Small warehouses and factories wrap their pallets by hand. It is slow, it hurts backs, and film is wasted because nobody can stretch it evenly. They have no room for a fixed wrapping station, and many loads are too heavy or too large for a turntable. They need a mobile pallet wrapping robot: one person walks it to a standing pallet and starts it, and it drives round the load and winds stretch film on it from the pallet to the top.

A maker of packing machines will sell it from a catalogue. It is a middle-priced product, and its buyers have ordinary mechanics, not robot technicians. It works indoors on level concrete, among people on foot. It is delivered standing up, by ordinary lorry.

| Need | Target or limit |
|---|---|
| Yearly volume | 200 |
| Pallet | EN 13698-1, 1200 x 800 mm |
| Load in plan | up to 2000 x 2000 mm |
| Load height | 700 to 1800 mm |
| Film's lower edge | at most 100 mm above the floor |
| Film roll | 500 mm wide, core 76 mm, up to 220 mm across, 17 kg |
| Film stretch before it reaches the load | at least 150% |
| Speed round the load | at least 50 m/min |
| Height, working / for delivery | 2700 / 1800 mm |
| Floor space when parked | 1500 x 1250 mm |
| Mass without film | 400 kg |
| Push on a person in its path | at most 150 N |
| Stop functions | EN ISO 13849-1, PL d |
| Supply and motors | 24 V on board, 1120 W rated in all |
| Work per charge | 50 pallets |
| Recharge | 10 h, 230 V, IEC 60320 C13 lead |
| Lifting | by one fork, 200 x 40 mm |

# The design

**What the loads and the power budget ask**

The carriage will weigh about 41 kg and a full roll 17 kg, so the lift raises 58 kg x 9.81 = 570 N. I assume hard braking at 3 m/s². With the carriage 1.5 m above the mast's foot and about 75 kg of mast at 1 m, that gives 490 N m. The carriage's overhang adds up to 110 N m when the robot brakes in reverse, so the mast's foot sees 600 N m.

The 1120 W divide into 550 W for travel, 370 W for the lift and 200 W for the film. Nothing is left for a steering motor, and that decides the steering.

**Following the pallet without a steering motor**

Two separately driven wheels with a laser scanner would steer well, but they need two traction drives and a technician to set them up. Instead, one transaxle drives both rear wheels through a differential, and a sprung arm with a 214 mm tyre feels the pallet and steers the front wheels.

The feeler's post stands 300 mm to the left of the kingpin. A tie link between two levers of 68 mm makes them turn together. A tension spring steers left, toward the pallet; contact steers right. I estimate up to 19 N m from the spring. At full lock the link's arm shrinks to 68 x cos 48° = 46 mm, so the link carries up to 420 N.

For work the arm is pinned 36° forward and 60 mm up. The tyre then spans 82 to 166 mm above the floor and meets the pallet's deck edge, at 122 to 144 mm, above the fork openings. At a corner the spring turns the wheels until the upright tiller's lug meets a stop at 31°. With a wheelbase of 613 mm the radius is 613 / tan 31° = 1020 mm.

Lowering the tiller frees 48° of lock each way for walking. A sideways pull of 200 N on its end, 726 mm ahead of the kingpin, gives 145 N m. The stop posts work at 56 mm, so they take 2.6 kN. Two taper roller bearings carry the kingpin.

**Travel**

The 170 mm wheels turn at 116 rpm, which is 62 m/min. At 18 N m each they push with 2 x 18 / 0.085 = 424 N. Rolling resistance at 3% of 367 kg is 108 N.

**Stopping against a person**

A rigid bumper with an 8 mm safety edge would have to stop the robot in 8 mm: from 50 m/min, 43 m/s². So the edge is glued to a hoop of spring steel 1.2 mm thick, which can fold back 320 mm before it meets the tiller. I estimate at most 130 N to fold it. A shin meets the tiller's bend 90 mm sooner: a hoop with 230 mm to fold would leave it only 140 mm, so this one stands 90 mm further forward and leaves it 230 mm. With 50 ms of delay, 50 m/min needs 1.8 m/s² and full speed needs 3.0 m/s². Only the rear wheels brake, so a dusty floor may not give the second figure; the drive is held to 50 m/min.

**A mast that comes apart**

A mast in one piece would be too tall for delivery. A telescopic one would need a second lift stage, only to be low on the lorry. So the mast is fixed, and parts at 1470 mm. The lower rail bridges the joint and ends at 1630 mm, the highest point once the upper mast is off.

The columns are box section, 80 x 50 x 8 mm. After the rail's seat is milled and drilled, about 28 cm³ of section modulus remains: 600 N m / 28 cm³ = 21 MPa, against a yield of 235 MPa. Stiffness and thread depth set the wall, not strength. Both seats are milled with the columns bolted and dowelled together, so the two rails lie in one plane.

Two runner blocks stand 98.6 mm apart. The overhang loads each with 110 N m / 0.0986 m = 1.1 kN, against a rating of 38.7 kN.

A lifting screw would be one piece about 2 m long and could not part with the mast. An 08B chain can be opened. Its 15-tooth sprocket moves it 190.5 mm a turn, so 95 mm/s takes 30 rpm. The drive gives 1300 N against the 570 N needed. The worm gearbox locks itself, and a rope arrester catches the carriage if the chain parts.

A guard plate under the carriage protects feet. Lifted by 5 mm it opens a switch, and 20 mm are left to stop in.

**Stretching the film**

A brake on the roll's core would make the load pull out all the stretch and could drag light cartons over. Two rubber-covered rollers do it instead, geared 60 to 20: the second runs three times as fast, which is 200% stretch. The film leaves at 467 x 54/60 = 420 rpm on 55 mm, or 73 m/min, faster than the robot travels. The motor gives 3.9 N m there, or 141 N at the surface. A sprung dancer sets the feed speed.

The first gear is acetal on steel. The pair that carries the stretching load is case-hardened. The spindle has a second place, so that a 220 mm roll clears the hood.

**Making 200 a year**

Most pieces are laser-cut, bent and welded, because no press tool pays at this number. The chassis is mostly S235 plate 5 to 12 mm thick, the shell 2 mm sheet and the mast covers 3 mm. Shafts are turned. Fits that welding would pull out of line are reamed or bored after it: the feeler post's housing, the kingpin's axle hole and the mast's dowel holes.

The ABS panel housing is the exception. It is moulded, with 3 mm walls and 1° of draft, and its tool weighs on the price. The stretch rollers' rubber also needs a mould.

Transaxle, lift motor, film motor, rail, chain, wheels, drives and safety relay are bought.

**Power and wiring**

Two 12 V 100 Ah batteries stand on a tray over the fork pocket. Drives and control board stand on one plate beside them, charger and film inverter on another. Each plate lifts out through the lid's opening with its units on it. The carriage's two cables run in an energy chain of 56 mm radius; lamp and panel cables are clipped in a front corner of the mast. The safety relay drops the contactor and disables all drives, whatever the control board does.

**Building and servicing it**

Chassis first, then lift motor, transaxle, steering, tiller, bumper and feeler. Batteries follow, the shell is lowered over them, and the electrical plates go in. Then come the lower mast, runner blocks, upper mast, trolley, chain and covers. The carriage is then built up on the trolley, and the lid goes on after it. With the rear cover off, the shell lifts past mast and carriage.

**Check against the brief**

- Pallet and load plan: pallet to be tested, largest load missed. I estimate about 30 mm between the rear wheel and the pallet's corners, so a load may hardly overhang its pallet; this one would by 600 mm. Can it come on a larger pallet? If not, the feeler must run on the load itself.
- Load height: met. A 500 mm film reaches 2101 mm; the photocell sits low enough to see a 700 mm load.
- Film's lower edge: met, 51 mm.
- Film roll: met; rolls of 220 mm need the spindle's second place.
- Stretch: met, 200%.
- Speed: met on a dry floor, 50 m/min of a possible 62; missed on slippery ones, whose speed is to be worked out from their grip.
- Height: met, 2450 mm working and 1630 mm for delivery.
- Floor space: met, 1436 x 1106 mm with the largest roll and the tiller upright.
- Mass: met on a budget of 350 kg; to be weighed.
- Push on a person: missed at the feeler's wheel and in reverse, elsewhere to be tested, at about 130 N. On slippery floors the speed must be set lower. The feeler's wheel runs outside the hoop and has no safety edge, so it can push with 424 N, and at the drive's peak of 45 N m a wheel with 2 x 45 / 0.085 = 1060 N. It needs its own edge on a sprung guard, whose travel is to be worked out. Nothing sprung stands behind the carriage, so in reverse the robot can push as hard; it must get a safety edge on a sprung guard there too, within the 64 mm that the floor space leaves, and reverse slowly enough to stop in that guard's travel.
- Stop functions: the relay is rated PL d; the level of the whole chain is to be worked out from its parts, and the stops tested.
- Supply and motors: met, 24 V and 550 + 370 + 200 = 1120 W.
- Work per charge: to be tested. With every motor at its rated load the robot draws 53 A, but by the forces above travel needs 23 x 108 / 424 = 6 A and the lift 16 x 570 / 1300 = 7 A. With 12 A for the film and 2 A for the controls that makes 27 A, and at 100 s a pallet 50 pallets take 38 Ah. Even at 53 A the batteries give about 60 of their rated 100 Ah, which leaves 22 Ah for starts, the film's pull and ageing.
- Recharge: to be tested. 100 Ah / 15 A = 6.7 h, plus the final slow stage. The C14 inlet takes the C13 lead.
- Lifting: the 212 x 44 mm pocket takes the fork; balance is to be tested.
- Price: not costed.

Some weak spots stay open. Round small loads the feeler touches for only part of each lap, and the robot must start close to the pallet; its path must be plotted, to see that it always finds the pallet again. Steered more than 25° to the right, the feeler's tyre at its working height touches the hoop and may stop the robot. Clamped 10 mm higher, the tyre would pass 2 mm above the hoop but rub on its own arm, so the arm must be pinned higher. The lowered tiller ends only 613 + 726 - 1118 = 221 mm ahead of the safety edge, so a heel straight in front of it may stop the robot too; whoever walks it must keep to one side, where the hoop curves away, until the stem is made longer. The stretch rollers have no gate, so their motor is enabled only during a cycle. They must get one whose opening trips the safety relay; its hinge, its switch and the film's way past it are to be worked out. The tall mast makes the robot tip at about 12° with a full roll at the top, by estimate; a tilt test must confirm it. That equals 2.1 m/s², so it must not brake hard in reverse with the carriage up. The drive refuses reverse unless the carriage is down, and starts forward at no more than 1 m/s², about half of what tips it. Wholly under the lid, the battery switch would be behind three screws, so its knob stands 15 mm out of a hole in the lid and turns without tools. Plain plugs would let the two lift limits and the tiller sensor be swapped, so each plug is keyed to its own socket, and each sensor is tried after wiring.

The gate, the feeler wheel's guard and the edge behind the carriage are not in the model that follows yet. They hold up its release.

design.py (build123d, millimetres) builds the pieces and their assembly, and ends with product, the parts list, where each made piece names the folder of its shop programs. Its other words: bodies: what moves as one, the first standing still; joins: how the copies of a body hold; joints: a tree, each at 0 in the pose drawn; stops: copies that meet at the end of a range; loops: pins that close a linkage; couples: gears, screws, belts and cables; followers: pushed along until they touch; rolls: how it runs on the floor; springs: their two ends; cables: drawn only; order: each copy with the way it comes from, and how far; show: about six seconds of the product at work; along: threaded on before the wire is fixed; carries: the load of its use; yearly: how many are made in a year; spec: the ratings, loads, sizes and flows of such a product; turn: leaves its place by turning; drives: what moves each axis; tools: tool points with their payload. Part 1 of 5:

FILE: design.py
"""Self-propelled pallet wrapping robot. x is forward, y to the left, z up; the origin is on the floor under the rear axle."""

import functools
import itertools
import math

from build123d import *


UP, DOWN, FORE, AFT, LEFT, RIGHT = (0, 0, 1), (0, 0, -1), (1, 0, 0), (-1, 0, 0), (0, 1, 0), (0, -1, 0)
SIDES = (-1, 1)  # right, left
CUT = Mode.SUBTRACT
PITCH = {3: 0.5, 4: 0.7, 5: 0.8, 6: 1, 8: 1.25, 10: 1.5, 12: 1.75}  # ISO metric coarse
CLEAR = {3: 3.4, 4: 4.5, 5: 5.5, 6: 6.6, 8: 9, 10: 11, 12: 13.5}  # ISO 273 medium
SLIP = 0.2  # play of a part that is welded into a cut hole
TIGHT_SEAT, TIGHT_JOURNAL = 0.015, 0.005  # interference of a ball bearing's outer and inner ring (M7, k5)
LEAD_IN = 0.5  # chamfer at the mouth of a seat
EDGE_BREAK = 0.3  # on the cut edges of long steel blanks, which are brushed before they are coated, and on the base plate's milled rim


def sin(angle):
    return math.sin(math.radians(angle))


def cos(angle):
    return math.cos(math.radians(angle))


def tan(angle):
    return math.tan(math.radians(angle))


def polar(centre, radius, angle):
    return centre[0] + radius * cos(angle), centre[1] + radius * sin(angle)


def swung(points, angle):
    return [polar(polar((0, 0), u, angle), v, angle + 90) for u, v in points]


def grid(us, vs):
    return [(u, v) for u in us for v in vs]


def about(centre, size):
    return centre - size / 2, centre + size / 2


def stepped(z, *steps, c=0.5, inside=False):
    """(radius, height) along a shaft or bore from height z, by steps of (diameter, up to height); edges that stand out are chamfered by c, and two fits run into each other."""
    way, line = 1 if inside else -1, []
    for k, (d, top) in enumerate(steps):
        low, high = (min(c, 0.6 * (steps[n][0] - d) * way / 2) if 0 <= n < len(steps) else c for n in (k - 1, k + 1))
        line += [(d / 2 + way * low, z), (d / 2, z + low)] if low > 0.1 else [(d / 2, z + 2 * (k > 0 and abs(d - steps[k - 1][0]) < 0.1))]
        line += [(d / 2, top - high), (d / 2 + way * high, top)] if high > 0.1 else [(d / 2, top)]
        z = top
    return line


def grooved(line, d, zs):
    """A shaft's line with a square groove for a clip."""
    k = next(k for k, (_, z) in enumerate(line) if z > zs[1])
    return [*line[:k], (line[k][0], zs[0]), (d / 2, zs[0]), (d / 2, zs[1]), (line[k][0], zs[1]), *line[k:]]


# Wheels
WHEEL_D, WHEEL_W, WHEEL_Y, TREAD = 170, 45, 252, 5  # drive wheels, and their inner faces
AXLE_Z = WHEEL_D / 2
HALF_SHAFT_D, HALF_SHAFT_Y, WHEEL_HUB_W, WHEEL_KEY = 20, (70, 292), 41, (6, 32)
HUB_CAP_D, HUB_CAP_T = 34, 6
KING_X = 613
FRONT_D, FRONT_W, FRONT_Y, FRONT_AXLE_D = 110, 45, 26.5, 15

# Shell
SKIN, BODY_Y, COWL_Y, BACK_X = 2, 300, 244, -48
FLANK_X, FLANK_R, FLANK_ANGLE, NOSE_FLAT = 252, 1000, 17.5, 4  # the flanks curve in from FLANK_X and run into the round nose
NOSE_R = (BODY_Y - FLANK_R * (1 - cos(FLANK_ANGLE)) - NOSE_FLAT * sin(FLANK_ANGLE)) / cos(FLANK_ANGLE)
NOSE = (FLANK_X + (FLANK_R - NOSE_R) * sin(FLANK_ANGLE) + NOSE_FLAT * cos(FLANK_ANGLE), 0)
SKIRT_Z, SKIRT_X, CHIN_X, CHIN_Z = 11, (72, 345), 490, 118
ARCH_R, ARCH_TAIL = 92, (-36, 188)
POCKET_X, POCKET_Z = (107, 319), (31, 75)  # takes a fork of 200 x 40
LID_T, LID_SLOPE, LID_X, LID_Z, LID_CORNER_X = 1.5, 6.5, 190, 371.5, 239  # LID_Z: under its rear edge
LID_SCREWS = [(66, -281), (66, 281), (541, 0)]  # along the lid from its rear edge
RIM_T, RIM_W = 5, 28
LID_RIBS, LID_RIB = (15, 252), (494, 20, 4)  # along the lid from its rear edge; length, depth, thickness
COWL_BACK_Z, COWL_PEAK, COWL_FOOT_Z = 401, (100, 428), 180
FENDER_X, FENDER_Z, SHOULDER_X, SHOULDER_Z = (-24, 98), 245, -16, 287
VENT_DIAMOND = [(48, 269), (181, 307), (298, 263), (146, 229)]  # along the wall from FLANK_X, and height
VENT_Z, VENT_PITCH, VENT_HOLE, SLIT_W, SLIT_ENDS, FRONT_SLIT_Z = 268, 13, 10.5, 3.5, (-13, 522), 263
GILL = [(5, 222), (36, 222), (52, 203), (93, 198), (93, 184), (20, 202)]
GILL_SLOTS, GILL_SLOT = [(53, 214), (66, 213), (79, 211)], (15, 5, -55)
INLET_X, ROCKER_X, SOCKET_Z, SOCKET_FACE = 40, 100, 385, (46, 25)
INLET_CUT, ROCKER_CUT = (27.5, 20), (30.2, 22.2)  # IEC 60320 C14 inlet; rocker switch
BUZZER_ALONG, BUTTON_HOLE = 68, 22.3  # down the cowl's front; IEC 60947-5-1 panel hole
FOOT_T, FOOT_W, FOOT_PLAY = 4, 40, 2  # the holes are so much wider than their screws
REAR_FOOT, NOSE_FOOT_R, NOSE_FOOT_ANGLE = (292, 256), 218, 42  # their screws
HATCH_Y, HATCH_LAP, HATCH_TOP, HATCH_SCREWS = 84, 24, 396, grid((-97, 97), (60, 380))  # with this cover off, the shell lifts past mast and carriage
MAST_PLAY, EARTH_STUD = 3.5, (0, 383)  # the cowl clears the mast's screw heads; the stud is in its right cheek
LEDGE_X, STOP_NOTCH = -86, ((20, 40), 374)  # the cover's folded foot carries the foot guard; the lower lift stop passes its notch

# Chassis
PLATE, BELLY_T, POCKET_T, BELLY_X, BELLY_ANGLE = 10, 12, 6, (101, 353), 36
SIDE_Y, TOWER_X, TOWER_WINDOW = 236, (-42, 125), (45, 275, 90)
DECK_Z, DECK_X, DECK_R = 140, 457, 255
DECK_TOP, POCKET_TOP = DECK_Z + PLATE, POCKET_Z[1] + POCKET_T
EDGE_CABLE_HOLE, TILLER_CABLE_HOLE, EARTH_SCREWS = (596, -168), (695, 0), [(76, -200), (24, -200)]
TABLE_Z, TABLE_RIB_T, TABLE_RIB_H = 355, 6, 60
TABLE_TOP = TABLE_Z + PLATE
TRAY_T, TRAY_Z, TRAY_X, TRAY_Y, TRAY_LIP = 5, 106, (128, 446), 184, 25

# Traction unit
AXLE_TUBE_D, AXLE_BOLT_Z, AXLE_PAD = 34, (AXLE_Z - 36, AXLE_Z + 36), (36, 100, 12)
TRACTION_AXIS, TRACTION_Y = (45, 180), (-20, 60, 195, 220)  # gear case, motor, brake
TRACTION_RATIO = 26

# Steering
STEER_RANGE, WORK_LOCK = 48, 31  # by hand; and at work, when the rear wheel passes a pallet's corner with 30 to spare
KING_D, KING_FLATS, KING_FOOT_Z, KING_SHOULDER_Z, KING_NECK_FLATS = 40, 38, 30, 142, 21
TAPER = (30, 62, 17.25, 14)  # 30206: bore, outside, width, cup width
CUP_Z = (KING_SHOULDER_Z + TAPER[2], 200.75)  # backs of the two cups
SPRING_LEVER_Z, SPRING_LEVER_T = CUP_Z[1] + TAPER[2], 12
KING_NUT_Z = SPRING_LEVER_Z + SPRING_LEVER_T
KINGPIN = stepped(KING_FOOT_Z, (KING_D, KING_SHOULDER_Z), (TAPER[0] + 0.015, CUP_Z[0] + 2), (TAPER[0] - 0.02, SPRING_LEVER_Z - 0.5), (24, KING_NUT_Z - 3.5), (17.6, KING_NUT_Z - 0.5), (20, KING_NUT_Z + 22), c=1)
HOUSING_D, HOUSING_FLANGE_D, HOUSING_Z, SEAL_Z = 76, 120, (133, 216), 134
HOUSING = stepped(HOUSING_Z[0], (HOUSING_D, DECK_TOP), (HOUSING_FLANGE_D, DECK_TOP + PLATE), (HOUSING_D, HOUSING_Z[1]), c=1)
HOUSING_BORE = stepped(HOUSING_Z[0], (TAPER[1] - 0.03, CUP_Z[0]), (55, CUP_Z[1]), (TAPER[1] - 0.03, HOUSING_Z[1]), inside=True)
HOUSING_BOLTS = [polar((0, 0), 50, a) for a in (45, 135, 225, 315)]
CHEEK_T, CHEEK_X, CHEEK_Z = 6, (-24, 98), (24, 112)  # from the kingpin
LEVER_T, LEVER_W, LEVER_R, LEVER_END, LEVER_NOSE, LEVER_CABLE_HOLE = 8, 60, 68, 24, 66, 44
LINK_W, LINK_CRANK_Y, LINK_BUSH, LINK_SLEEVE = 24, (118, 178), (12, 14, 9, 20, 1), (8, 12, 10)
STOP_POST_D, STOP_ARM, SPIGOT_D, SPRING_POST_D, SPRING_ARM, SPRING_ANCHOR = 22, 56, 14, 20, 55, (512, -228)
STOP_POSTS = [polar(polar((KING_X, 0), STOP_ARM, s * STEER_RANGE), (LEVER_W + STOP_POST_D) / 2, s * (STEER_RANGE + 90)) for s in SIDES]
STEER_SPRING_Z, STEER_SPRING, HOOK_D = 253, (4.5, 38, 26, 196), 14  # wire, outside, coils, free length
STOP_POST = stepped(CHEEK_Z[1] + 1, (STOP_POST_D, DECK_Z), (SPIGOT_D, DECK_TOP - 1))
HOOK_NECK = (SPRING_POST_D, STEER_SPRING_Z - 4), (HOOK_D, STEER_SPRING_Z + 4), (SPRING_POST_D, STEER_SPRING_Z + 9)
SPRING_POST = stepped(DECK_Z + 1, (SPIGOT_D, DECK_TOP), *HOOK_NECK)
SPRING_PIN = stepped(SPRING_LEVER_Z + 1, (SPIGOT_D, KING_NUT_Z), *HOOK_NECK)

# Tiller
TILLER_PIVOT, TILLER_RANGE, TILLER_STOP, TILLER_STOP_D = (697, 90), 50, (680, 35), 14
LUG_W, LUG_FRONT_X, LUG_TOP, FRICTION_D, FRICTION_SCREW = 30, 716, 127, 34, (699, TILLER_STOP[1])
# The upright tiller's lug lies against the work stop's flank; lowered, it passes in front, and as it is raised the ramp steers it back to the flank
WORK_STOP_T, WORK_FLANK, WORK_RAMP, WORK_BACK, TILLER_FREE = 18, (58, 72), (80.5, 89), (52, 27), 45
TILLER_SENSOR_X, TILLER_SENSOR_BODY = KING_X + LEVER_NOSE - 6, (10, 30, 8)  # it sees the lug while the tiller is upright
STEM_D, STEM_WALL, STEM_BEND_R = 28, 4, 52
STEM = [(LUG_FRONT_X, 64), (761, 64), (877, 320), (763, 872)]
GRIP_D, GRIP_WALL, GRIP_BEND_R, GRIP_BAR, GRIP_DROP, GRIP_ANGLE = 22, 2, 38, 110, 18, 50
GRIP_LEG = (GRIP_BAR + GRIP_BEND_R * cos(GRIP_ANGLE)) / sin(GRIP_ANGLE)

# Feeler
POST_Y, POST_D, POST_Z, POST_BUSH = 300, 40, (48, 90), (30, 34, 16, 42, 2)
FEELER_LEVER_Z, FEELER_COLLAR_D, HUB_Z = POST_Z[1] + POST_BUSH[4], 39.5, (115.5, 150)
POST_CLIP, POST_CLIP_Z = (28.6, 1.5), (44.2, 45.8)  # DIN 471 30: groove, thickness
SHANK_D, SHANK_FOOT_Z, SETTING_PIN_D, SETTING_HOLE_D, SETTING_PIN_Z, PIN_PULL = 24, 25, 8, 8.15, 107, 41
FEELER_SHAFT = grooved(stepped(41, (POST_BUSH[0] - 0.05, FEELER_LEVER_Z), (FEELER_COLLAR_D, HUB_Z[0])), POST_CLIP[0], POST_CLIP_Z)
FEELER_BORE = stepped(FEELER_SHAFT[0][1], (SHANK_D + 0.1, HUB_Z[0]), inside=True)
ARM_HUB = stepped(SHANK_FOOT_Z, (SHANK_D, HUB_Z[0]), (POST_D, HUB_Z[1]), c=1)
# For work the arm is pinned in its second hole: it leads by 5 degrees at the work lock, and the tyre runs on the deck edge of an EN 13698-1 pallet, 122 to 144 high
ARM_SETTING, ARM_RISE = 36, 60
ARM_D, ARM_Z, ARM_REACH, ARM_END = 30, 131, 320, 340
TYRE_D, TYRE_Z, RIM_D, TYRE_BLOCKS = 214, (22, 106), 138, 32
FEELER_AXLE_D, FEELER_HUB_Z, FEELER_KNOB_Z = 12, (39, 89), 167
FEELER_AXLE = stepped(FEELER_HUB_Z[0] - 4, (18, FEELER_HUB_Z[0]), (11.95, FEELER_HUB_Z[1] + 0.2), (10, FEELER_HUB_Z[1] + 1.45), (11.95, FEELER_KNOB_Z), (6.2, FEELER_KNOB_Z + 2.5), (8, FEELER_KNOB_Z + 12), c=0.3)
AXLE_RANGE = ARM_Z + ARM_D / 2 - FEELER_KNOB_Z, ARM_Z - ARM_D / 2 - TYRE_Z[1]
OUTRIGGER = [(130, DECK_Z), (190, 50), (POST_Y - POST_D / 2, 50), (POST_Y - POST_D / 2, 86), (214, 86, 8), (214, DECK_Z)]

# Bumper: a safety edge on a thin hoop, which folds back under 130 N and leaves a shin 230 to the tiller's bend
BAND_Z, HOOP_X, HOOP_R, HOOP_T, EDGE_T, HOOP_END_X, EDGE_END_X = (35, 90), 748, 362, 1.2, 8, 586, 630
BAND_MID = sum(BAND_Z) / 2
BEAM_T, BEAM_X, BEAM_KNEE_Y, BEAM_CORNER_X, BEAM_TIP_X = 6, 510, 248, 574, (652, 680)
BEAM_Y = HOOP_R + EDGE_T + BEAM_T
HOOP_BOLT_X, HOOP_BOLT_Z, BEAM_SLOTS_X, BEAM_SLOT = (599, 617), about(BAND_MID, 30), (635, 649), (33, 6.5)
HOOP_BOLTS, PACKER = grid(HOOP_BOLT_X, HOOP_BOLT_Z), (42, 20)  # the edge's lead passes between the packers
HANGER_X, HANGER_Y, HANGER_W, HANGER_T, HANGER_HOLES = BEAM_X + BEAM_T, 150, 76, 15, (-22, 22)
BEAM_BOLTS = [(BEAM_X, s * HANGER_Y + v, BAND_MID) for s in SIDES for v in HANGER_HOLES]

# Mast
MAST_X, MAST_Y, MAST_SKIRT_Z, MAST_JOINT_Z, MAST_TOP, MAST_T, MAST_GAP = (-45, 123), 79, 399, 1470, 2420, 3, 1
REAR_LIP_Y, SLOT_NECK_Y, SLOT_TOP_Z = (-62, 55), 16, (2181, 2213, 2328)
COLUMN_X, COLUMN_Y, COLUMN_WALL, COLUMN_R = (-16, 64), 25, 8, 10
RAIL_X = COLUMN_X[0] + 1  # the rail's seat, milled along both columns as they stand bolted and dowelled
FLANGE_T, MAST_FOOT_T, COLLAR_Z, HEAD_Z, STRIP_W = 15, 12, 449, 2382, 13
FLANGE_X, FLANGE_Y = (MAST_X[0] + MAST_T, MAST_X[1] - MAST_T), MAST_Y - MAST_T
MAST_FOOT_Z = TABLE_TOP + MAST_FOOT_T
COLUMN_Z = {"lower": (MAST_FOOT_Z, MAST_JOINT_Z - FLANGE_T), "upper": (MAST_JOINT_Z + FLANGE_T, HEAD_Z)}
FOOT_BOLTS = grid((-29, 20, 92), (-50, 50))
JOINT_BOLTS, JOINT_DOWELS = [(22, -39), (28, 36), (50, 36), (84, -30), (84, 24)], [(22, -64), (84, -3)]
RISER, RISER_D, FEED, FEED_D, COLLAR_WAY, COLLAR_WAY_D = (100, -48), 16, (97, 12), 34, (92, 12), 22  # cable ways
CLIP_BORE, CLIP_WALL, CLIP_REACH, LEAD_CLIP_Z = 14, 1.2, 15, (700, 1150)
SEAM_SCREW_Y, SADDLE_Y, SADDLE_Z = 17, -61, (693, 995, 1353, 1627, 2097)
COLLAR_SCREW_X, JOINT_SCREW_X, HEAD_SCREW_X = (22, 85), (0, 78), (-10, 97)
COLLAR_MID, HEAD_MID = COLLAR_Z + FLANGE_T / 2, HEAD_Z + FLANGE_T / 2
LAMP_X, LAMP_Y, LAMP_FOOT_Z, LAMP_ELBOW_Z, LAMP_D, LAMP_TIERS = 85, -140, 2170, 2198, 56, (2233, 2292, 2347, 2401, 2450)
LIMIT_Z, LIMIT_Y, LIMIT_SCREW_Y, LIMIT_SIZE = (422, 2095), (38, 72), 63, (34, 9)

# Lift
LIFT = 1550
RAIL_W, RAIL_H, RAIL_PITCH, RAIL_SINK = 28, 26, 80, 12  # profile rail 30
RAIL_JOINT_Z = MAST_JOINT_Z + 2 * RAIL_PITCH  # the lower rail bridges the mast's joint, so both rails end on one seat
RAIL_Z = {"lower": (400, RAIL_JOINT_Z), "upper": (RAIL_JOINT_Z, 2325)}
RAIL_SCREW_Z = [MAST_JOINT_Z + RAIL_PITCH * (k + 0.5) for k in range(-13, 11)]
BLOCK_L, BLOCK_W, BLOCK_H, BLOCK_HOLES = 97.4, 60, 45, 20
TROLLEY_T, TROLLEY_Y, TROLLEY_Z, BLOCK_INSET = 8, 58, (397, 599), 3  # the plate, not the blocks, meets the stops
BLOCK_Z = (TROLLEY_Z[0] + BLOCK_INSET + BLOCK_L / 2, TROLLEY_Z[1] - BLOCK_INSET - BLOCK_L / 2)
TROLLEY_X = RAIL_X - BLOCK_H
BLOCK_SCREWS = [(y, z + v) for z in BLOCK_Z for y, v in grid((-BLOCK_HOLES, BLOCK_HOLES), (-BLOCK_HOLES, BLOCK_HOLES))]
CARRIAGE_BOLTS, WEB_WAY, WEB_WAY_D = grid((-44, 44), (416, 474)), (45, 517), 24
STOP_H, STOP_NOSE_H, STOP_X, STOP_SCREW_X = 26, 19, (TROLLEY_X - TROLLEY_T + 2, -17, 60), (0, 48)  # its nose, its step and its end
STOP_FACE = STOP_NOSE_H - STOP_H / 2  # from the screws
STOP_Z = {"lower": TROLLEY_Z[0] - STOP_FACE, "upper": TROLLEY_Z[1] + LIFT + STOP_FACE}
LOOP, LOOP_R, LOOP_X, LOOP_Y, LOOP_Z = (18, 22), 56, -29, 48, 466  # energy chain: depth and width, radius, rising leg, middle of its bend with the carriage down
BRACKET_L, BRACKET_T, BRACKET_HOLES, BRACKET_Y = 20, 3, grid([17], (-5.5, 5.5)), LOOP_Y - LOOP[1] / 2
BRACKETS = {"moving": (LOOP_X, 480), "fixed": (LOOP_X + 2 * LOOP_R, 1300)}
TROLLEY_LUG_T, TROLLEY_LUG, CHAIN_PAD_L = 6, ((TROLLEY_X, -4), (462, 524)), 42
ROPE_EYE, ROPE_EYE_T, ROPE_EYE_L, REEL, REEL_D, REEL_W, REEL_EARS = (-14, 513), 6, 28, (24, 2300), 96, 40, (-59, 59)  # the fall arrester
CHAIN_PITCH, CHAIN_ROLLER, CHAIN_INSIDE, CHAIN_LINKS, SPROCKET_TEETH = 12.7, 8.51, 7.75, 330, 15  # ISO 606 08B-1
CHAIN_X, CHAIN_Y, SPROCKET_Z = 20, -50, 300
SPROCKET_R = CHAIN_PITCH / 2 / sin(180 / SPROCKET_TEETH)
CHAIN_SPAN = (CHAIN_LINKS - SPROCKET_TEETH) / 2 * CHAIN_PITCH
IDLER_Z = SPROCKET_Z + CHAIN_SPAN
CHAIN_HOLES, CHAIN_HOLE = [(CHAIN_X + s * round(SPROCKET_R), CHAIN_Y) for s in SIDES], (18, 24)
ANCHOR_T, ANCHOR_Z = 6, IDLER_Z - 137.5 * CHAIN_PITCH
KEEPERS = grid([CHAIN_X - SPROCKET_R + 7.2], about(0, 4 * CHAIN_PITCH))  # pins behind the chain's plates
TENSION_T, TENSION_W, TENSION_Z, TENSION_CLAMPS, TENSION_PLAY = 15, 42, (-112, 44), (-60, -86), 8  # from the idler
TENSION_Y = -COLUMN_Y - TENSION_T / 2
WORM_Y, WORM_W, WORM_CENTRES = -120, 78, 40
WORM_BOLTS = grid((CHAIN_X - 35, CHAIN_X + 35), (WORM_Y - 30, WORM_Y + 30))

# Carriage
WEB_X, CHANNEL_T, CHANNEL_Y, CHANNEL_X = TROLLEY_X - TROLLEY_T, 4, (-95, 79), (-100, -168)
BASE_Z, TOP_Z = 42, 560  # the plates' inner faces: a film of 500 passes between the dancer's arms
TOP_FACE = TOP_Z + PLATE
BASE_OUTLINE = [(WEB_X + 2, -101, 4), (WEB_X + 2, 132, 10), (-268, 132, 18), (-268, -224, 36), (-165, -224, 30), (-98, -101, 10)]
CHANNEL_HOLES = [(-113, 500 - 57 * k) for k in range(4)]
TOP_SCREWS, TAB_W, SIDE_TAB_X = [(-91, -62), (-91, 45), (-126, 56)], 36, (-138, -114)
TOP_DOWELS, TENON_Y = [(-91, -76), (-91, 60)], (-60, 60)  # they locate the top plate on the channel, and the channel on the base plate
HOOD_T, HOOD_X, HOOD_Y, HOOD_Z = 1.5, (-266, WEB_X), (-99, 176), (554, 602)
HOOD_POSTS, HOOD_POST_D = [(-244, -78), (-82, 126)], 12
MODULE, TEETH = 1.5, {"motor": 54, "fast": 60, "pinion": 20, "slow": 60}  # 200% stretch
THINNING = {"motor": 0.2, "fast": 0.12, "pinion": 0.12, "slow": 0.12}  # the acetal gear has room to grow
GEAR_Z, GEAR_BORE, GEAR_KEY, GEAR_HUB_D = (TOP_FACE + 2, TOP_FACE + 14, TOP_FACE + 25), 14, (5, 20), 24
SLOW = (-216, 4)
FAST = polar(SLOW, MODULE * (TEETH["pinion"] + TEETH["slow"]) / 2, 38)
FILM_MOTOR = polar(FAST, MODULE * (TEETH["motor"] + TEETH["fast"]) / 2, 79)
FILM_MOTOR_BOLTS, FILM_MOTOR_W = [polar(FILM_MOTOR, 52, a) for a in (45, 135, 225, 315)], 90
ROLLER_D, CORE_D, CORE_Z, SLEEVE_Z = 55, 32, (BASE_Z + 1.5, TOP_Z - 1.5), (BASE_Z + 7, TOP_Z - 7)
ROLLER_BEARING, IDLER_BEARING = (15, 28, 7), (8, 22, 7)  # 6902, 608
SEAT_D = ROLLER_BEARING[1] + 0.02  # the outer rings slide in
SEAT_DEPTH = {"base": ROLLER_BEARING[2], "top": ROLLER_BEARING[2] + 1}  # the upper bearings find their own height
JOURNAL_D = ROLLER_BEARING[0] + TIGHT_JOURNAL
ROLLER_CORE = stepped(BASE_Z - ROLLER_BEARING[2], (JOURNAL_D, BASE_Z), (19, CORE_Z[0]), (CORE_D, CORE_Z[1]), (19, TOP_Z), (JOURNAL_D, GEAR_Z[0]), (GEAR_BORE - 0.02, GEAR_Z[2] - 0.5))
IDLER_D, IDLER_WALL, GUIDE_IDLER = 25, 2.5, (-241, 56)
DANCER_ARM_T, IDLER_GAP = 5, {"guide": 2, "dancer": 1}
SHANK_L = {"guide": PLATE + IDLER_GAP["guide"], "dancer": DANCER_ARM_T + IDLER_GAP["dancer"]}
IDLER_PINS = {which: stepped(0, (12.04, length), (IDLER_BEARING[0] - 0.03, length + IDLER_BEARING[2])) for which, length in SHANK_L.items()}  # the shank is knurled; plated, the journal still slides into its ring
DANCER, DANCER_D, DANCER_ARM, DANCER_ANGLE, DANCER_RANGE, DANCER_BUSH = (-219, 86), 25, 42, 97, 30, (12, 14, 9, 20, 1)
DANCER_ROLLER = polar(DANCER, DANCER_ARM, DANCER_ANGLE)
DANCER_Z = (BASE_Z + DANCER_BUSH[4], TOP_Z - DANCER_BUSH[4] - 0.5)  # the post's shoulders, and the arms' outer faces
DANCER_POST = stepped(BASE_Z - PLATE + 1, (11.95, DANCER_Z[0]), (DANCER_D, DANCER_Z[1]), (11.95, TOP_FACE + 1 + PLATE))
IDLER_Z_RANGE = {"guide": (BASE_Z + IDLER_GAP["guide"], TOP_Z - IDLER_GAP["guide"]), "dancer": (DANCER_Z[0] + SHANK_L["dancer"], DANCER_Z[1] - SHANK_L["dancer"])}
CAM_R, CAM_THROW, CAM_ARM, CAM_ARM_W, CAM_STOP_R = 15, 3, 30, 14, 23
CROSS_PIN, CROSS_PIN_WAY = (4, 24), (cos(135), sin(135), 0)
CAM_STOP_OFFSET = math.degrees(math.asin((CAM_ARM_W / 2 + 3) / CAM_STOP_R))
CAM_STOPS = [polar(DANCER, CAM_STOP_R, a) for a in (180 - CAM_STOP_OFFSET, 180 + DANCER_RANGE + CAM_STOP_OFFSET)]
DANCER_ANCHOR, DANCER_SPRING_Z, DANCER_SPRING, PIN_NECK_D = (DANCER[0] - CAM_ARM, DANCER[1] + 60), TOP_FACE + 21, (1.8, 14, 15, 55), 4
CAM_SENSOR, PHOTOCELL, SENSOR_HOLES = (DANCER[0] + 2, DANCER[1] + 35), (-88, 156), 9
HOOD_CABLE_HOLES, CARRIAGE_EARTH = [(-88, 94), (-114, -66)], (-80, 110)
JUNCTION, JUNCTION_AT = (72, 44, 24), (-176, -70)
# The foot guard hangs under the base plate on two rods. Lifted by 5, a rod opens the switch, and 20 are left to stop in; at the bottom it lies on the rear cover's foot
GUARD_T, GUARD_GAP, GUARD_DROP, GUARD_INSET = 4, 2, 23, 2
GUARD_Z = BASE_Z - PLATE - GUARD_GAP - GUARD_T
GUARD_RODS, GUARD_ROD_D, GUARD_GUIDE_D, GUARD_TIP, GUARD_CLIP_Z = grid([-88], (-24, 24)), 12, 12.3, (TOP_FACE + 27, 4), BASE_Z + GUARD_DROP
GUARD_ROD = grooved(stepped(GUARD_Z + 1, (GUARD_ROD_D, GUARD_TIP[0]))[:2] + [(GUARD_ROD_D / 2, GUARD_TIP[0] - GUARD_TIP[1]), (GUARD_ROD_D / 2 - GUARD_TIP[1], GUARD_TIP[0])], 10, (GUARD_CLIP_Z, GUARD_CLIP_Z + 1.25))
GUARD_SWITCH_BODY, GUARD_ROLLER_D, GUARD_ROLLER_X = (40, 30, 16), 10, 33
GUARD_SWITCH = (GUARD_RODS[0][0] - (GUARD_ROD_D + GUARD_ROLLER_D) / 2 - GUARD_ROLLER_X, GUARD_RODS[0][1])
SPINDLE, SPINDLE_D, SPINDLE_TOP, DRAG_D, DRAG_T, DISC_T = (-202, -176), 20, 520, 80, 2, 4
SPINDLE_Z, STALK_D, STALK_L, STALK_FLAT, SPINDLE_RISE = (BASE_Z + DISC_T, 445), 10, 100, 3.5, 65  # the spindle's head draws out until the collar's knob clears a roll of 500 x 220
STALK_SCREW_Z = SPINDLE_Z[1] - 10
SPINDLE_HEAD = stepped(SPINDLE_Z[1] - STALK_L, (STALK_D - 0.1, SPINDLE_Z[1]), (SPINDLE_D, SPINDLE_TOP))
WIDE_SPINDLE = (-208, -212)  # the spindle's second place, where a roll of 220 drops past the hood
ROLL_D, ROLL_W, ROLL_CORE = 120, 450, 76  # the cones' long sleeves also centre a roll of 500 x 220
CONE_FLANGE, CONE_L = 3, 80
CONE = [(44, 0), (44.5, 0.5), (44.5, CONE_FLANGE), (ROLL_CORE / 2 - 0.2, CONE_FLANGE), (ROLL_CORE / 2 - 0.2, 22), (22, 45), (18, CONE_L)]
ROLL_Z = SPINDLE_Z[0] + DRAG_T + CONE_FLANGE
SPINDLE_COLLAR_D, SPINDLE_COLLAR_Z, SPINDLE_KNOB_ANGLE, SPINDLE_STUD = 34, ROLL_Z + ROLL_W + CONE_FLANGE, 225, 40

# Panel: x along the robot, y up, z out from the mast
PANEL_AT, PANEL_W, PANEL_H, PANEL_WALL = (38, -MAST_Y, 1288), 162, 296, 3
PANEL_TOP_FACE, PANEL_SCREEN_FACE, PANEL_BUTTON_FACE = 54, 73, 66
PANEL_SIDE = [(107, PANEL_TOP_FACE), (104, PANEL_SCREEN_FACE), (-102, PANEL_SCREEN_FACE), (-104, PANEL_BUTTON_FACE), (-139, PANEL_BUTTON_FACE)]
PANEL_CORNER, PANEL_NOTCH_D, PANEL_NOTCH_Z = (24, 16), 22, 22
PANEL_SCREWS, PANEL_DRAFT, PANEL_CABLE_HOLE = [(-70, 127), (70, 127)], 1, (45, -60)
STOP_BUTTON, BUTTONS = (0, 124), [(-39, -121), (39, -121)]
HMI_SIZE, HMI_BODY, HMI_GLASS, HMI_TRIM, HMI_STUDS = (142, 200), (112, 172, 34), (84, 150), 15, grid((-64, 64), (-90, 90))
PANEL_SPACERS, PANEL_SPACER_L = HMI_STUDS[::2], PANEL_SCREEN_FACE - PANEL_WALL  # on the lower studs

# Electrics
BATTERY, BATTERY_X, BATTERY_GAP, TERMINALS = (306, 168, 211), 287, 9, (120, 52)
BATTERY_TOP, CLAMP_T, CLAMP_SCREWS_X = TRAY_Z + BATTERY[2], 5, (BATTERY_X - 55, BATTERY_X + 55)
CLAMP_TOP, BOOT, BOOT_SPOUT = BATTERY_TOP + CLAMP_T, (24, 17), (13, 26)
FUSE, FUSE_AT, ISOLATOR, ISOLATOR_AT = (110, 44, 28), (310, -110), (72, 48, 20), (274, 128)  # on the battery clamp, right under the lid
ISOLATOR_KNOB, ISOLATOR_HOLE = (36, 26, 10), 42  # diameter, height and grip of the switch's knob, which stands through the lid
RACK_T, RACK_Y, RACK_X, RACK_TOP, RACK_FOOT, RACK_TAB = 4, 189, (194, 492), 316, 222, (462, 156)  # each plate lifts out through the lid's opening with its units on it
RACK_SCREWS = (204, 210), (477, 168)  # on the fork channel, and on the deck
DC_DRIVE, DC_DRIVES = (124, 70, 38), [(276, 272), (276, 188)]
CONTACTOR, CONTACTOR_AT, RELAY, RELAY_AT = (72, 44, 50), (380, 175), (110, 48, 32), (276, 118)
CHARGER, CHARGER_AT, INVERTER, INVERTER_AT, GYRO, GYRO_AT = (170, 100, 48), (396, 229), (124, 130, 72), (276, 245), (64, 36, 16), (276, 135)
BOARD, BOARD_AT, BOARD_T, STANDOFF_L = (150, 100), (415, 258), 1.6, 12
SOCKETS = {"panel": (-48, 40), "supply": (-26, 40), "buzzer": (-14, 40), "lamp": (14, 40), "upper limit": (31, 40), "lower limit": (46, 40),
           "jog": (64, 22), "tiller": (64, 4), "drives": (-64, 12), "encoder": (-64, -12), "safety": (-46, -36)}
BOARD_HOLES = grid((-BOARD[0] / 2 + 5, 0, BOARD[0] / 2 - 5), (-BOARD[1] / 2 + 5, BOARD[1] / 2 - 5))


# Features


def at(point, z=UP, x=None):
    """The place of a piece whose origin lies at the point, with its z and x axes those ways."""
    return Plane(origin=point, x_dir=x or (FORE if abs(z[0]) < 1e-6 else None), z_dir=z).location


def level(points, z):
    return [(x, y, z) for x, y in points]


def across(points, y):
    return [(x, y, z) for x, z in points]


def outline(corners, plane=Plane.XY):
    """A sketch through corners (u, v), or (u, v, radius)."""
    with BuildSketch(plane) as sketch:
        Polygon(*[c[:2] for c in corners], align=None)
        for u, v, radius in (c for c in corners if len(c) == 3):
            fillet(sketch.vertices().sort_by_distance((u, v, 0))[0], radius)
    return sketch.sketch


def oblong(us, vs, radius=0, plane=Plane.XY):
    return outline([(u, v, radius)[:3 if radius else 2] for u, v in ((us[0], vs[0]), (us[1], vs[0]), (us[1], vs[1]), (us[0], vs[1]))], plane)


def block(xs, ys, zs, mode=Mode.ADD):
    with Locations((sum(xs) / 2, sum(ys) / 2, sum(zs) / 2)):
        Box(abs(xs[1] - xs[0]), abs(ys[1] - ys[0]), abs(zs[1] - zs[0]), mode=mode)


def pegs(d, spots, way, length, mode=Mode.ADD):
    add([Solid.make_cylinder(d / 2, length, Plane(origin=spot, z_dir=way)) for spot in spots], mode=mode)


def drill(d, spots, way, depth):
    pegs(d, spots, way, depth, CUT)


def spun(line):
    """A solid of revolution about z through (radius, height)."""
    return Solid.revolve(Face(Wire.make_polygon([(r, 0, z) for r, z in line])), 360, Axis.Z)


def tap(d, spots, way, depth):
    """Blind tapped holes: the core is drilled three pitches deeper than the thread."""
    core, floor = (d - PITCH[d]) / 2, depth + 3 * PITCH[d]
    hole = spun([(0, 0), (d / 2, 0), (d / 2, depth), (core, depth), (core, floor), (0, floor + core / tan(59))])
    add([at(spot, way) * hole for spot in spots], mode=CUT)


def countersink(d, spots, way, depth):
    """Through holes for ISO 10642 screws."""
    head, shank = 1.12 * d, CLEAR[d] / 2
    hole = spun([(0, 0), (head, 0), (shank, head - shank), (shank, depth), (0, depth)])
    add([at(spot, way) * hole for spot in spots], mode=CUT)


def seat(d, spots, way, depth):
    """Bores with a lead-in."""
    hole = spun([(0, 0), (d / 2 + LEAD_IN, 0), (d / 2, LEAD_IN), (d / 2, depth), (0, depth)])
    add([at(spot, way) * hole for spot in spots], mode=CUT)


def turn(outside, inside=None, mode=Mode.ADD):
    """Revolves the section between two lines of (radius, height)."""
    inside = inside or [(0, outside[0][1]), (0, outside[-1][1])]
    revolve(outline([*outside, *inside[::-1]], Plane.XZ), Axis.Z, mode=mode)


def ring(bore, outside, z0, z1, c=0.5):
    turn(stepped(z0, (outside, z1), c=c), stepped(z0, (bore, z1), c=c, inside=True))


def keyway(d, width, zs):
    """DIN 6885 A, in a shaft along z, on its +x side."""
    with BuildSketch(Plane.YZ.offset(d / 2 - width / 2 - 0.5)) as slot:
        with Locations((0, sum(zs) / 2)):
            SlotOverall(zs[1] - zs[0], width, rotation=90)
    extrude(slot.sketch, width, FORE, mode=CUT)


def keyed_bore(d, width, zs):
    """DIN 6885, in a hub along z, on its +x side."""
    drill(d, [(0, 0, zs[0])], UP, zs[1] - zs[0])
    block((0, d / 2 + width / 2 - 0.2), about(0, width), zs, CUT)


def fold(facets, t, r, out):
    """Sheet of thickness t behind flat facets, of which the first faces out. Where two share an edge, it is bent with the inner radius r."""
    loops = [[Vector(p) for p in facet] for facet in facets]
    edges = lambda loop: zip(loop, loop[1:] + loop[:1])
    normal = lambda loop: sum((a.cross(b) for a, b in edges(loop)), Vector()).normalized()
    if normal(loops[0]).dot(Vector(out)) < 0:
        loops[0].reverse()
    bends = []
    for i, j in itertools.combinations(range(len(loops)), 2):
        for (a, b), (c, d) in itertools.product(edges(loops[i]), edges(loops[j])):
            way = (b - a).normalized()
            low, high = sorted((p - a).dot(way) for p in (c, d))
            if max((p - a).cross(way).length for p in (c, d)) < 1e-4 and min(high, (b - a).length) - max(low, 0) > 1:
                if (d - c).dot(way) > 0:
                    loops[j].reverse()
                bends.append((i, j, a, way))
    faces, rounds = [Face(Wire.make_polygon(loop)) for loop in loops], []
    for i, j, a, way in bends:
        first, second = normal(loops[i]), normal(loops[j])
        angle, outward = first.get_angle(second), first.cross(second).dot(way) > 0
        radius = r + t if outward else r
        back = radius * tan(angle / 2)
        tangents = {i: a + first.cross(way) * back, j: a - second.cross(way) * back}
        for k, start in tangents.items():
            faces[k] = faces[k].split(Plane(origin=start, z_dir=start - a), Keep.TOP)
        rounds.append((tangents, way, first, angle if outward else -angle, tangents[i] + first * (-radius if outward else radius)))
    solids = [Solid.extrude(face, -normal(loop) * t) for face, loop in zip(faces, loops)]
    for tangents, way, first, angle, centre in rounds:
        spans = [[(v.center() - centre).dot(way) for v in faces[k].vertices() if (v.center() - start).cross(way).length < 1e-3] for k, start in tangents.items()]
        a, b = (next(iter(tangents.values())) + way * s for s in (max(map(min, spans)), min(map(max, spans))))
        solids.append(Solid.revolve(Face(Wire.make_polygon([a, b, b - first * t, a - first * t])), abs(angle), Axis(centre, way if angle > 0 else -way)))
    add(solids[0].fuse(*solids[1:]))


def on_wall(s, side):
    """The point of the shell wall's outside that lies s along it from FLANK_X, and the way out from there."""
    flank = FLANK_R * math.radians(FLANK_ANGLE)
    if s <= 0:
        angle, (x, y) = 0, (FLANK_X + s, BODY_Y)
    elif s <= flank + NOSE_FLAT:
        angle = math.degrees(min(s, flank) / FLANK_R)
        x, y = polar(polar((FLANK_X, BODY_Y - FLANK_R), FLANK_R, 90 - angle), max(s - flank, 0), -angle)
    else:
        angle = FLANK_ANGLE + math.degrees((s - flank - NOSE_FLAT) / NOSE_R)
        x, y = polar(NOSE, NOSE_R, 90 - angle)
    return Vector(x, side * y), Vector(sin(angle), side * cos(angle))


def plan(inset, rear_x, sloped=False):
    """The body from above, so far inside the wall's outside; if sloped, as it lies in the lid's plane."""
    flank = FLANK_R * math.radians(FLANK_ANGLE)
    nose = NOSE_R * math.radians(90 - FLANK_ANGLE)

    def spot(s, side):
        point, out = on_wall(s, side)
        x, y, _ = point - out * inset
        return ((x - LID_X) / cos(LID_SLOPE) if sloped else x), y

    with BuildSketch() as sketch:
        with BuildLine():
            for side in SIDES:
                Line(spot(rear_x - FLANK_X, side), spot(0, side))
                ThreePointArc(spot(0, side), spot(flank / 2, side), spot(flank, side))
                Line(spot(flank, side), spot(flank + NOSE_FLAT, side))
            ThreePointArc(spot(flank + NOSE_FLAT, -1), spot(flank + NOSE_FLAT + nose, 1), spot(flank + NOSE_FLAT, 1))
            Line(*[spot(rear_x - FLANK_X, side) for side in SIDES])
        make_face()
    return sketch.sketch


def under_lid(x):
    return x, LID_Z - (x - LID_X) * tan(LID_SLOPE)


def lever(hub, length, end, angle=0):
    """The outline of a lever that tapers from its hub to its round end."""
    lean = math.degrees(math.acos((hub - end) / 2 / length))
    tip = polar((0, 0), length, angle)
    with BuildSketch() as sketch:
        with BuildLine():
            near, far = ([polar(c, d / 2, angle + s * lean) for s in SIDES] for c, d in (((0, 0), hub), (tip, end)))
            ThreePointArc(near[0], polar((0, 0), hub / 2, angle + 180), near[1])
            ThreePointArc(far[0], polar(tip, end / 2, angle), far[1])
            Line(near[0], far[0])
            Line(near[1], far[1])
        make_face()
    return sketch.sketch


def box_holes(size, centre=(0, 0), crosswise=False):
    """Where an electrical unit is screwed down: two holes if it is narrow, else four."""
    holes = grid(about(0, size[0] - 12), about(0, size[1] - 20) if size[1] > 50 else [0])
    return [(centre[0] + u, centre[1] + v) for u, v in (hole[::-1] if crosswise else hole for hole in holes)]


def gear(teeth, thinning):
    """Involute teeth of 20 degrees, one of them on +x."""
    pitch = MODULE * teeth / 2
    base, tip, root = pitch * cos(20), pitch + MODULE, pitch - 1.25 * MODULE
    involute = lambda r: math.degrees(math.sqrt((r / base) ** 2 - 1) - math.acos(base / r))
    half = lambda r: math.degrees((math.pi * MODULE / 2 - thinning) / 2 / pitch) + involute(pitch) - involute(max(r, base))
    start = max(base, root)
    with BuildSketch() as sketch:
        with BuildLine():
            for angle in (360 * k / teeth for k in range(teeth)):
                spot = lambda r, side, turned=angle: polar((0, 0), r, turned + side * half(r))
                for side in SIDES:
                    ThreePointArc(spot(start, side), spot((start + tip) / 2, side), spot(tip, side))
                    if root < base:
                        Line(spot(root, side), spot(base, side))
                RadiusArc(spot(tip, -1), spot(tip, 1), -tip)
                RadiusArc(spot(root, 1), spot(root, -1, angle + 360 / teeth), -root)
        make_face()
    return sketch.sketch


# Chassis: one weldment

BELLY_Z = POCKET_Z[0] - BELLY_T
BELLY_SLOPE = (DECK_Z - BELLY_Z - BELLY_T * cos(BELLY_ANGLE)) / sin(BELLY_ANGLE)
POCKET_Y = BODY_Y - SKIN - 3


def make_belly_plate():
    top_x, top_z = polar((BELLY_X[1], BELLY_Z), BELLY_SLOPE, BELLY_ANGLE)
    knee, top = (on_wall(x - FLANK_X, 1)[0].Y - SKIN - 3 for x in (BELLY_X[1], top_x))
    with BuildPart() as plate:
        fold([level([(BELLY_X[0], -POCKET_Y), (POCKET_X[1], -POCKET_Y), (BELLY_X[1], -knee), (BELLY_X[1], knee), (POCKET_X[1], POCKET_Y), (BELLY_X[0], POCKET_Y)], BELLY_Z),
              [(BELLY_X[1], -knee, BELLY_Z), (top_x, -top, top_z), (top_x, top, top_z), (BELLY_X[1], knee, BELLY_Z)]], BELLY_T, BELLY_T, DOWN)
    return plate.part


def make_fork_channel():
    section = [(POCKET_X[0], POCKET_Z[0]), (POCKET_X[0], POCKET_Z[1]), (POCKET_X[1], POCKET_Z[1]), (POCKET_X[1], POCKET_Z[0])]
    with BuildPart() as channel:
        fold([across([a, b], -POCKET_Y) + across([b, a], POCKET_Y) for a, b in zip(section, section[1:])], POCKET_T, POCKET_T, FORE)
        drill(6, [(REAR_FOOT[0], s * REAR_FOOT[1], POCKET_TOP) for s in SIDES], DOWN, POCKET_T)
        drill(6, [(RACK_SCREWS[0][0], s * RACK_SCREWS[0][1], POCKET_TOP) for s in SIDES], DOWN, POCKET_T)
    return channel.part


def make_side_member():
    knee = BELLY_X[1] - BELLY_T * tan(BELLY_ANGLE / 2), POCKET_Z[0]
    toe = polar(knee, (DECK_Z - 8 - knee[1]) / sin(BELLY_ANGLE), BELLY_ANGLE)
    notch = POCKET_X[0] - POCKET_T - SLIP, POCKET_X[1] + POCKET_T + SLIP
    with BuildPart() as member:
        extrude(outline([(TOWER_X[0], knee[1], 8), (notch[0], knee[1]), (notch[0], POCKET_TOP, 8), (notch[1], POCKET_TOP, 8), (notch[1], knee[1]), (*knee, BELLY_T + 2), toe, (toe[0], DECK_Z),
                         (TOWER_X[1], DECK_Z, 20), (TOWER_X[1], TABLE_Z), (TOWER_X[0], TABLE_Z)]), PLATE, UP)
        with BuildSketch():
            with Locations((-50, AXLE_Z)):
                SlotCenterToCenter(100, AXLE_TUBE_D + 1)  # the transaxle slides in from behind
            with Locations(TOWER_WINDOW[:2]):
                Circle(TOWER_WINDOW[2] / 2)
            with Locations(*grid([0], AXLE_BOLT_Z)):
                Circle(CLEAR[10] / 2)
        extrude(amount=PLATE, mode=CUT)
    return member.part


def chain_ways(t):
    for x, y in CHAIN_HOLES:
        extrude(oblong(about(x, CHAIN_HOLE[0]), about(y, CHAIN_HOLE[1]), 5), t, UP, mode=CUT)


def make_mast_table():
    with BuildPart() as table:
        extrude(oblong(TOWER_X, (-SIDE_Y, SIDE_Y), 5), PLATE, UP)
        chain_ways(PLATE)
        drill(FEED_D, level([FEED], 0), UP, PLATE)
        drill(10, level(FOOT_BOLTS, 0), UP, PLATE)
        drill(CLEAR[6], level(WORM_BOLTS, 0), UP, PLATE)
        drill(5, level(EARTH_SCREWS, 0), UP, PLATE)
    return table.part


def make_table_rib():
    with BuildPart() as rib:
        extrude(oblong(about(0, 2 * (SIDE_Y - PLATE) - SLIP), (-TABLE_RIB_H, 0)), TABLE_RIB_T, UP)
    return rib.part


NOSE_FEET = [polar(NOSE, NOSE_FOOT_R, s * NOSE_FOOT_ANGLE) for s in SIDES]
HANGER_SCREWS = [(HANGER_X + HANGER_T / 2, s * HANGER_Y + v) for s in SIDES for v in (-24, 24)]


def make_nose_deck():
    with BuildPart() as deck:
        pegs(2 * DECK_R, level([NOSE], 0), UP, PLATE)
        block((0, DECK_X), (-BODY_Y, BODY_Y), (0, PLATE), CUT)
        drill(HOUSING_D + 0.4, [(KING_X, 0, 0)], UP, PLATE)
        drill(SPIGOT_D + SLIP, level([*STOP_POSTS, SPRING_ANCHOR], 0), UP, PLATE)
        drill(20, level([EDGE_CABLE_HOLE, TILLER_CABLE_HOLE], 0), UP, PLATE)
        drill(20, [(KING_X - LEVER_R, 0, 0)], UP, PLATE)  # lets the tie link's screw through
        drill(6, [(RACK_SCREWS[1][0], s * RACK_SCREWS[1][1], 0) for s in SIDES], UP, PLATE)
        drill(CLEAR[8], level(HANGER_SCREWS, 0), UP, PLATE)
        drill(8, level([(KING_X + x, y) for x, y in HOUSING_BOLTS] + NOSE_FEET, 0), UP, PLATE)
    return deck.part


def make_outrigger():
    with BuildPart() as plate:
        extrude(outline(OUTRIGGER), PLATE, UP)
    return plate.part


def make_post_housing():
    with BuildPart() as housing:
        ring(POST_BUSH[1], POST_D, *POST_Z)
    return housing.part


def make_stop_post():
    with BuildPart() as post:
        turn(STOP_POST)
    return post.part


def make_work_stop():
    """The kingpin's axis is z."""
    flank = swung(grid(WORK_FLANK, [LUG_W / 2]), WORK_LOCK)
    ramp = [swung([(u, LUG_W / 2)], angle)[0] for u, angle in zip(WORK_RAMP, ((WORK_LOCK + STEER_RANGE) / 2, STEER_RANGE))]
    with BuildPart() as stop:
        with BuildSketch():
            with BuildLine():
                ThreePointArc(flank[1], *ramp)
                Polyline(ramp[1], *swung([(WORK_RAMP[1], WORK_BACK[1]), WORK_BACK], STEER_RANGE), *flank)
            make_face()
        extrude(amount=WORK_STOP_T, dir=UP)
    return stop.part


def make_spring_post():
    with BuildPart() as post:
        turn(SPRING_POST)
    return post.part


def make_battery_tray():
    ends, legs = (TRAY_X[0] + 14, TRAY_X[1] - 50), (14 - TRAY_Y, TRAY_Y - 14)
    lips = TRAY_X[0] + TRAY_T, TRAY_X[1] - TRAY_T
    with BuildPart() as tray:
        fold([level([(lips[0], -TRAY_Y), (lips[1], -TRAY_Y), (lips[1], TRAY_Y), (lips[0], TRAY_Y)], TRAY_Z),
              *[across([(ends[0], TRAY_Z), (lips[1] - 9, TRAY_Z), (lips[1] - 9, TRAY_Z - 10), (ends[1], POCKET_TOP), (ends[0], POCKET_TOP)], s * TRAY_Y) for s in SIDES],
              *[[(x, legs[0], TRAY_Z), (x, legs[1], TRAY_Z), (x, legs[1], TRAY_Z + TRAY_LIP), (x, legs[0], TRAY_Z + TRAY_LIP)] for x in lips]], TRAY_T, TRAY_T, UP)
        drill(CLEAR[8], level(grid(CLAMP_SCREWS_X, [0]), TRAY_Z), DOWN, TRAY_T)
    return tray.part


CLAMP_HOLES = box_holes(FUSE, FUSE_AT, True) + box_holes(ISOLATOR, ISOLATOR_AT, True)

def make_battery_clamp():
    side, ends = BATTERY[1] + BATTERY_GAP / 2 + 0.5, about(BATTERY_X, 150)
    section = [(-side, BATTERY_TOP - 30), (-side, BATTERY_TOP), (side, BATTERY_TOP), (side, BATTERY_TOP - 30)]
    with BuildPart() as clamp:
        fold([[(x, *spot) for x, spot in zip((ends[0], ends[1], ends[1], ends[0]), (a, a, b, b))] for a, b in zip(section, section[1:])], CLAMP_T, CLAMP_T, LEFT)
        drill(CLEAR[8], level(grid(CLAMP_SCREWS_X, [0]), BATTERY_TOP), UP, CLAMP_T)
        drill(4, level(CLAMP_HOLES, BATTERY_TOP), UP, CLAMP_T)
    return clamp.part


# Shell: one weldment, lowered over the chassis


def vent_holes():
    """The honeycomb, as (along the wall, height), row by row."""  # its middle row runs on to where the nose's roll begins
    sides = list(zip(VENT_DIAMOND, VENT_DIAMOND[1:] + VENT_DIAMOND[:1]))
    spots = [(VENT_DIAMOND[0][0] + VENT_PITCH * (k + 0.5 + row % 2 / 2), VENT_Z + row * VENT_PITCH * sin(60)) for row in range(-3, 4) for k in range(20)]
    return [(s, z) for s, z in spots if z == VENT_Z or all((b[0] - a[0]) * (z - a[1]) <= (b[1] - a[1]) * (s - a[0]) for a, b in sides)]


def make_shell_wall():
    front = NOSE[0] + NOSE_R + 5
    arch_top = polar((0, AXLE_Z), ARCH_R, 76)
    arch_foot = polar((0, AXLE_Z), ARCH_R, -math.degrees(math.acos(SKIRT_X[0] / ARCH_R)))
    middle_row = [s for s, z in vent_holes() if z == VENT_Z]
    slits = (SLIT_ENDS[0], middle_row[0] - VENT_PITCH * 0.7, VENT_Z), (middle_row[-1] + VENT_PITCH * 0.7, SLIT_ENDS[1], FRONT_SLIT_Z)
    with BuildPart() as wall:
        extrude(plan(0, BACK_X), COWL_BACK_Z, UP)
        extrude(plan(SKIN, BACK_X - 1), COWL_BACK_Z, UP, mode=CUT)
        with BuildSketch(Plane.XZ):
            with BuildLine():
                Polyline(arch_foot, (SKIRT_X[0], SKIRT_Z), (SKIRT_X[1], SKIRT_Z), (CHIN_X, CHIN_Z), (front, CHIN_Z), under_lid(front), under_lid(LID_CORNER_X),
                         (FENDER_X[1], FENDER_Z), (FENDER_X[0], FENDER_Z), ARCH_TAIL, arch_top)
                ThreePointArc(arch_top, (ARCH_R, AXLE_Z), arch_foot)
            make_face()
            add(oblong(POCKET_X, POCKET_Z, 3), mode=CUT)
            add(outline(GILL), mode=CUT)
            with Locations(*GILL_SLOTS):
                SlotOverall(*GILL_SLOT, mode=CUT)
        extrude(amount=BODY_Y + 1, both=True, mode=Mode.INTERSECT)
        with BuildSketch(*[Plane(origin=point + Vector(0, 0, z), x_dir=UP, z_dir=out) for side in SIDES for s, z in vent_holes() for point, out in [on_wall(s, side)]]):
            RegularPolygon(VENT_HOLE / 2, 6, major_radius=False)
        extrude(amount=2 * SKIN, both=True, mode=CUT)
        for side, (start, end, z) in itertools.product(SIDES, slits):
            spots = [on_wall(start + (end - start) * k / 8, side) for k in range(9)]
            slit = [tuple(p + out * 6)[:2] for p, out in spots] + [tuple(p - out * 6)[:2] for p, out in spots[::-1]]
            extrude(outline(slit, Plane.XY.offset(z - SLIT_W / 2)), SLIT_W, UP, mode=CUT)
    return wall.part


COWL_ROOF = [(BACK_X, COWL_BACK_Z), COWL_PEAK, (LID_X - 0.3, LID_Z + LID_T)]
COWL_RISE, COWL_FALL = (math.degrees(math.atan2(b[1] - a[1], b[0] - a[0])) for a, b in zip(COWL_ROOF, COWL_ROOF[1:]))
BUZZER = polar(COWL_PEAK, BUZZER_ALONG, COWL_FALL)
BUZZER_WAY = (-sin(COWL_FALL), 0, cos(COWL_FALL))


def cowl_side(side):
    eave, peak = COWL_BACK_Z - SKIN / cos(COWL_RISE), polar(COWL_PEAK, SKIN / cos((COWL_RISE - COWL_FALL) / 2), (COWL_RISE + COWL_FALL) / 2 - 90)
    tip = polar(COWL_ROOF[2], SKIN, COWL_FALL - 90)
    cheek = [(BACK_X, SKIRT_Z), (BACK_X + 22, SKIRT_Z), (BACK_X + 22, COWL_FOOT_Z), (60, COWL_FOOT_Z), (tip[0], 345), tip, peak, (BACK_X, eave)]
    with BuildPart() as cowl:
        fold([[(BACK_X, side * y, z) for y, z in ((HATCH_Y, SKIRT_Z), (COWL_Y, SKIRT_Z), (COWL_Y, eave), (HATCH_Y, eave))], across(cheek, side * COWL_Y)], SKIN, SKIN, AFT)
        drill(6.4, [(BACK_X, y, z) for y, z in HATCH_SCREWS if y * side > 0], FORE, SKIN)  # M5 clinch nuts
        if side < 0:
            for x, (width, height) in ((INLET_X, INLET_CUT), (ROCKER_X, ROCKER_CUT)):
                extrude(oblong(about(x, width), about(SOCKET_Z, height), 1, Plane.XZ.offset(COWL_Y)), SKIN, LEFT, mode=CUT)
    return cowl.part


def make_right_cowl():
    return cowl_side(-1)


def make_left_cowl():
    return cowl_side(1)


def make_rear_cover():
    back, half = BACK_X - SKIN, HATCH_Y + HATCH_LAP
    with BuildPart() as cover:
        fold([[(back, y, z) for y, z in ((-half, GUARD_Z), (half, GUARD_Z), (half, HATCH_TOP), (-half, HATCH_TOP))], level([(back, -half), (back, half), (LEDGE_X, half), (LEDGE_X, -half)], GUARD_Z)], SKIN, SKIN, AFT)
        fillet(cover.edges().filter_by(Axis.X).group_by(Axis.Z)[-1] + cover.edges().filter_by(Axis.Z).group_by(Axis.X)[0], 6)
        block((back, BACK_X), STOP_NOTCH[0], (STOP_NOTCH[1], HATCH_TOP), CUT)
        drill(CLEAR[6], [(back, y, z) for y, z in HATCH_SCREWS], FORE, SKIN)
    return cover.part


def make_cowl_top():
    notch_y, notch_along = MAST_Y + MAST_PLAY, (MAST_X[1] + MAST_PLAY + 1 - COWL_PEAK[0]) / cos(COWL_FALL)
    with BuildPart() as top:
        fold([across([a, b], -COWL_Y) + across([b, a], COWL_Y) for a, b in zip(COWL_ROOF, COWL_ROOF[1:])], SKIN, 4, UP)
        end = polar(COWL_PEAK, notch_along, COWL_FALL)
        extrude(outline([(BACK_X - 5, TABLE_Z), polar(end, 30, COWL_FALL - 90), polar(end, 30, COWL_FALL + 90), (BACK_X - 5, 450)], Plane.XZ), notch_y, both=True, mode=CUT)
        drill(BUTTON_HOLE, across([polar(BUZZER, 5, COWL_FALL - 90)], 0), BUZZER_WAY, 10)
    return top.part


def make_right_fender():
    outer, inner = SKIN - BODY_Y, -COWL_Y - 1.4
    corner = under_lid(LID_CORNER_X)
    high = LID_X, LID_Z - 0.5
    along = lambda point, a, b, z: (point[0] + (b[0] - a[0]) * (z - point[1]) / (b[1] - a[1]), z)
    front, rear = (FENDER_X[1], FENDER_Z), (FENDER_X[0], FENDER_Z)
    shoulder_front, shoulder_rear = along(high, front, corner, SHOULDER_Z), (SHOULDER_X, SHOULDER_Z)
    with BuildPart() as fender:
        fold([across([rear, front], outer) + across([shoulder_front, shoulder_rear], inner),
              across([front, corner], outer) + across([high, shoulder_front], inner),
              across([ARCH_TAIL, rear], outer) + across([shoulder_rear, along(shoulder_rear, rear, ARCH_TAIL, ARCH_TAIL[1])], inner)], SKIN, SKIN, UP)
    return fender.part


def make_left_fender():
    return mirror(make_right_fender(), Plane.XZ)


def make_lid_rim():
    with BuildPart() as rim:
        extrude(plan(SKIN + 0.05, LID_CORNER_X + 4, True), RIM_T, DOWN)
        extrude(plan(SKIN + RIM_W, LID_CORNER_X, True), RIM_T, DOWN, mode=CUT)
        drill(5, level(LID_SCREWS, 0), DOWN, RIM_T)
    return rim.part


def make_rear_foot():
    with BuildPart() as foot:
        extrude(oblong(about(REAR_FOOT[0], FOOT_W), (REAR_FOOT[1] - 14, BODY_Y + 10), 6), FOOT_T, UP)
        extrude(plan(SKIN + 0.05, 0), FOOT_T, UP, mode=Mode.INTERSECT)
        drill(6 + FOOT_PLAY, level([REAR_FOOT], 0), UP, FOOT_T)
    return foot.part
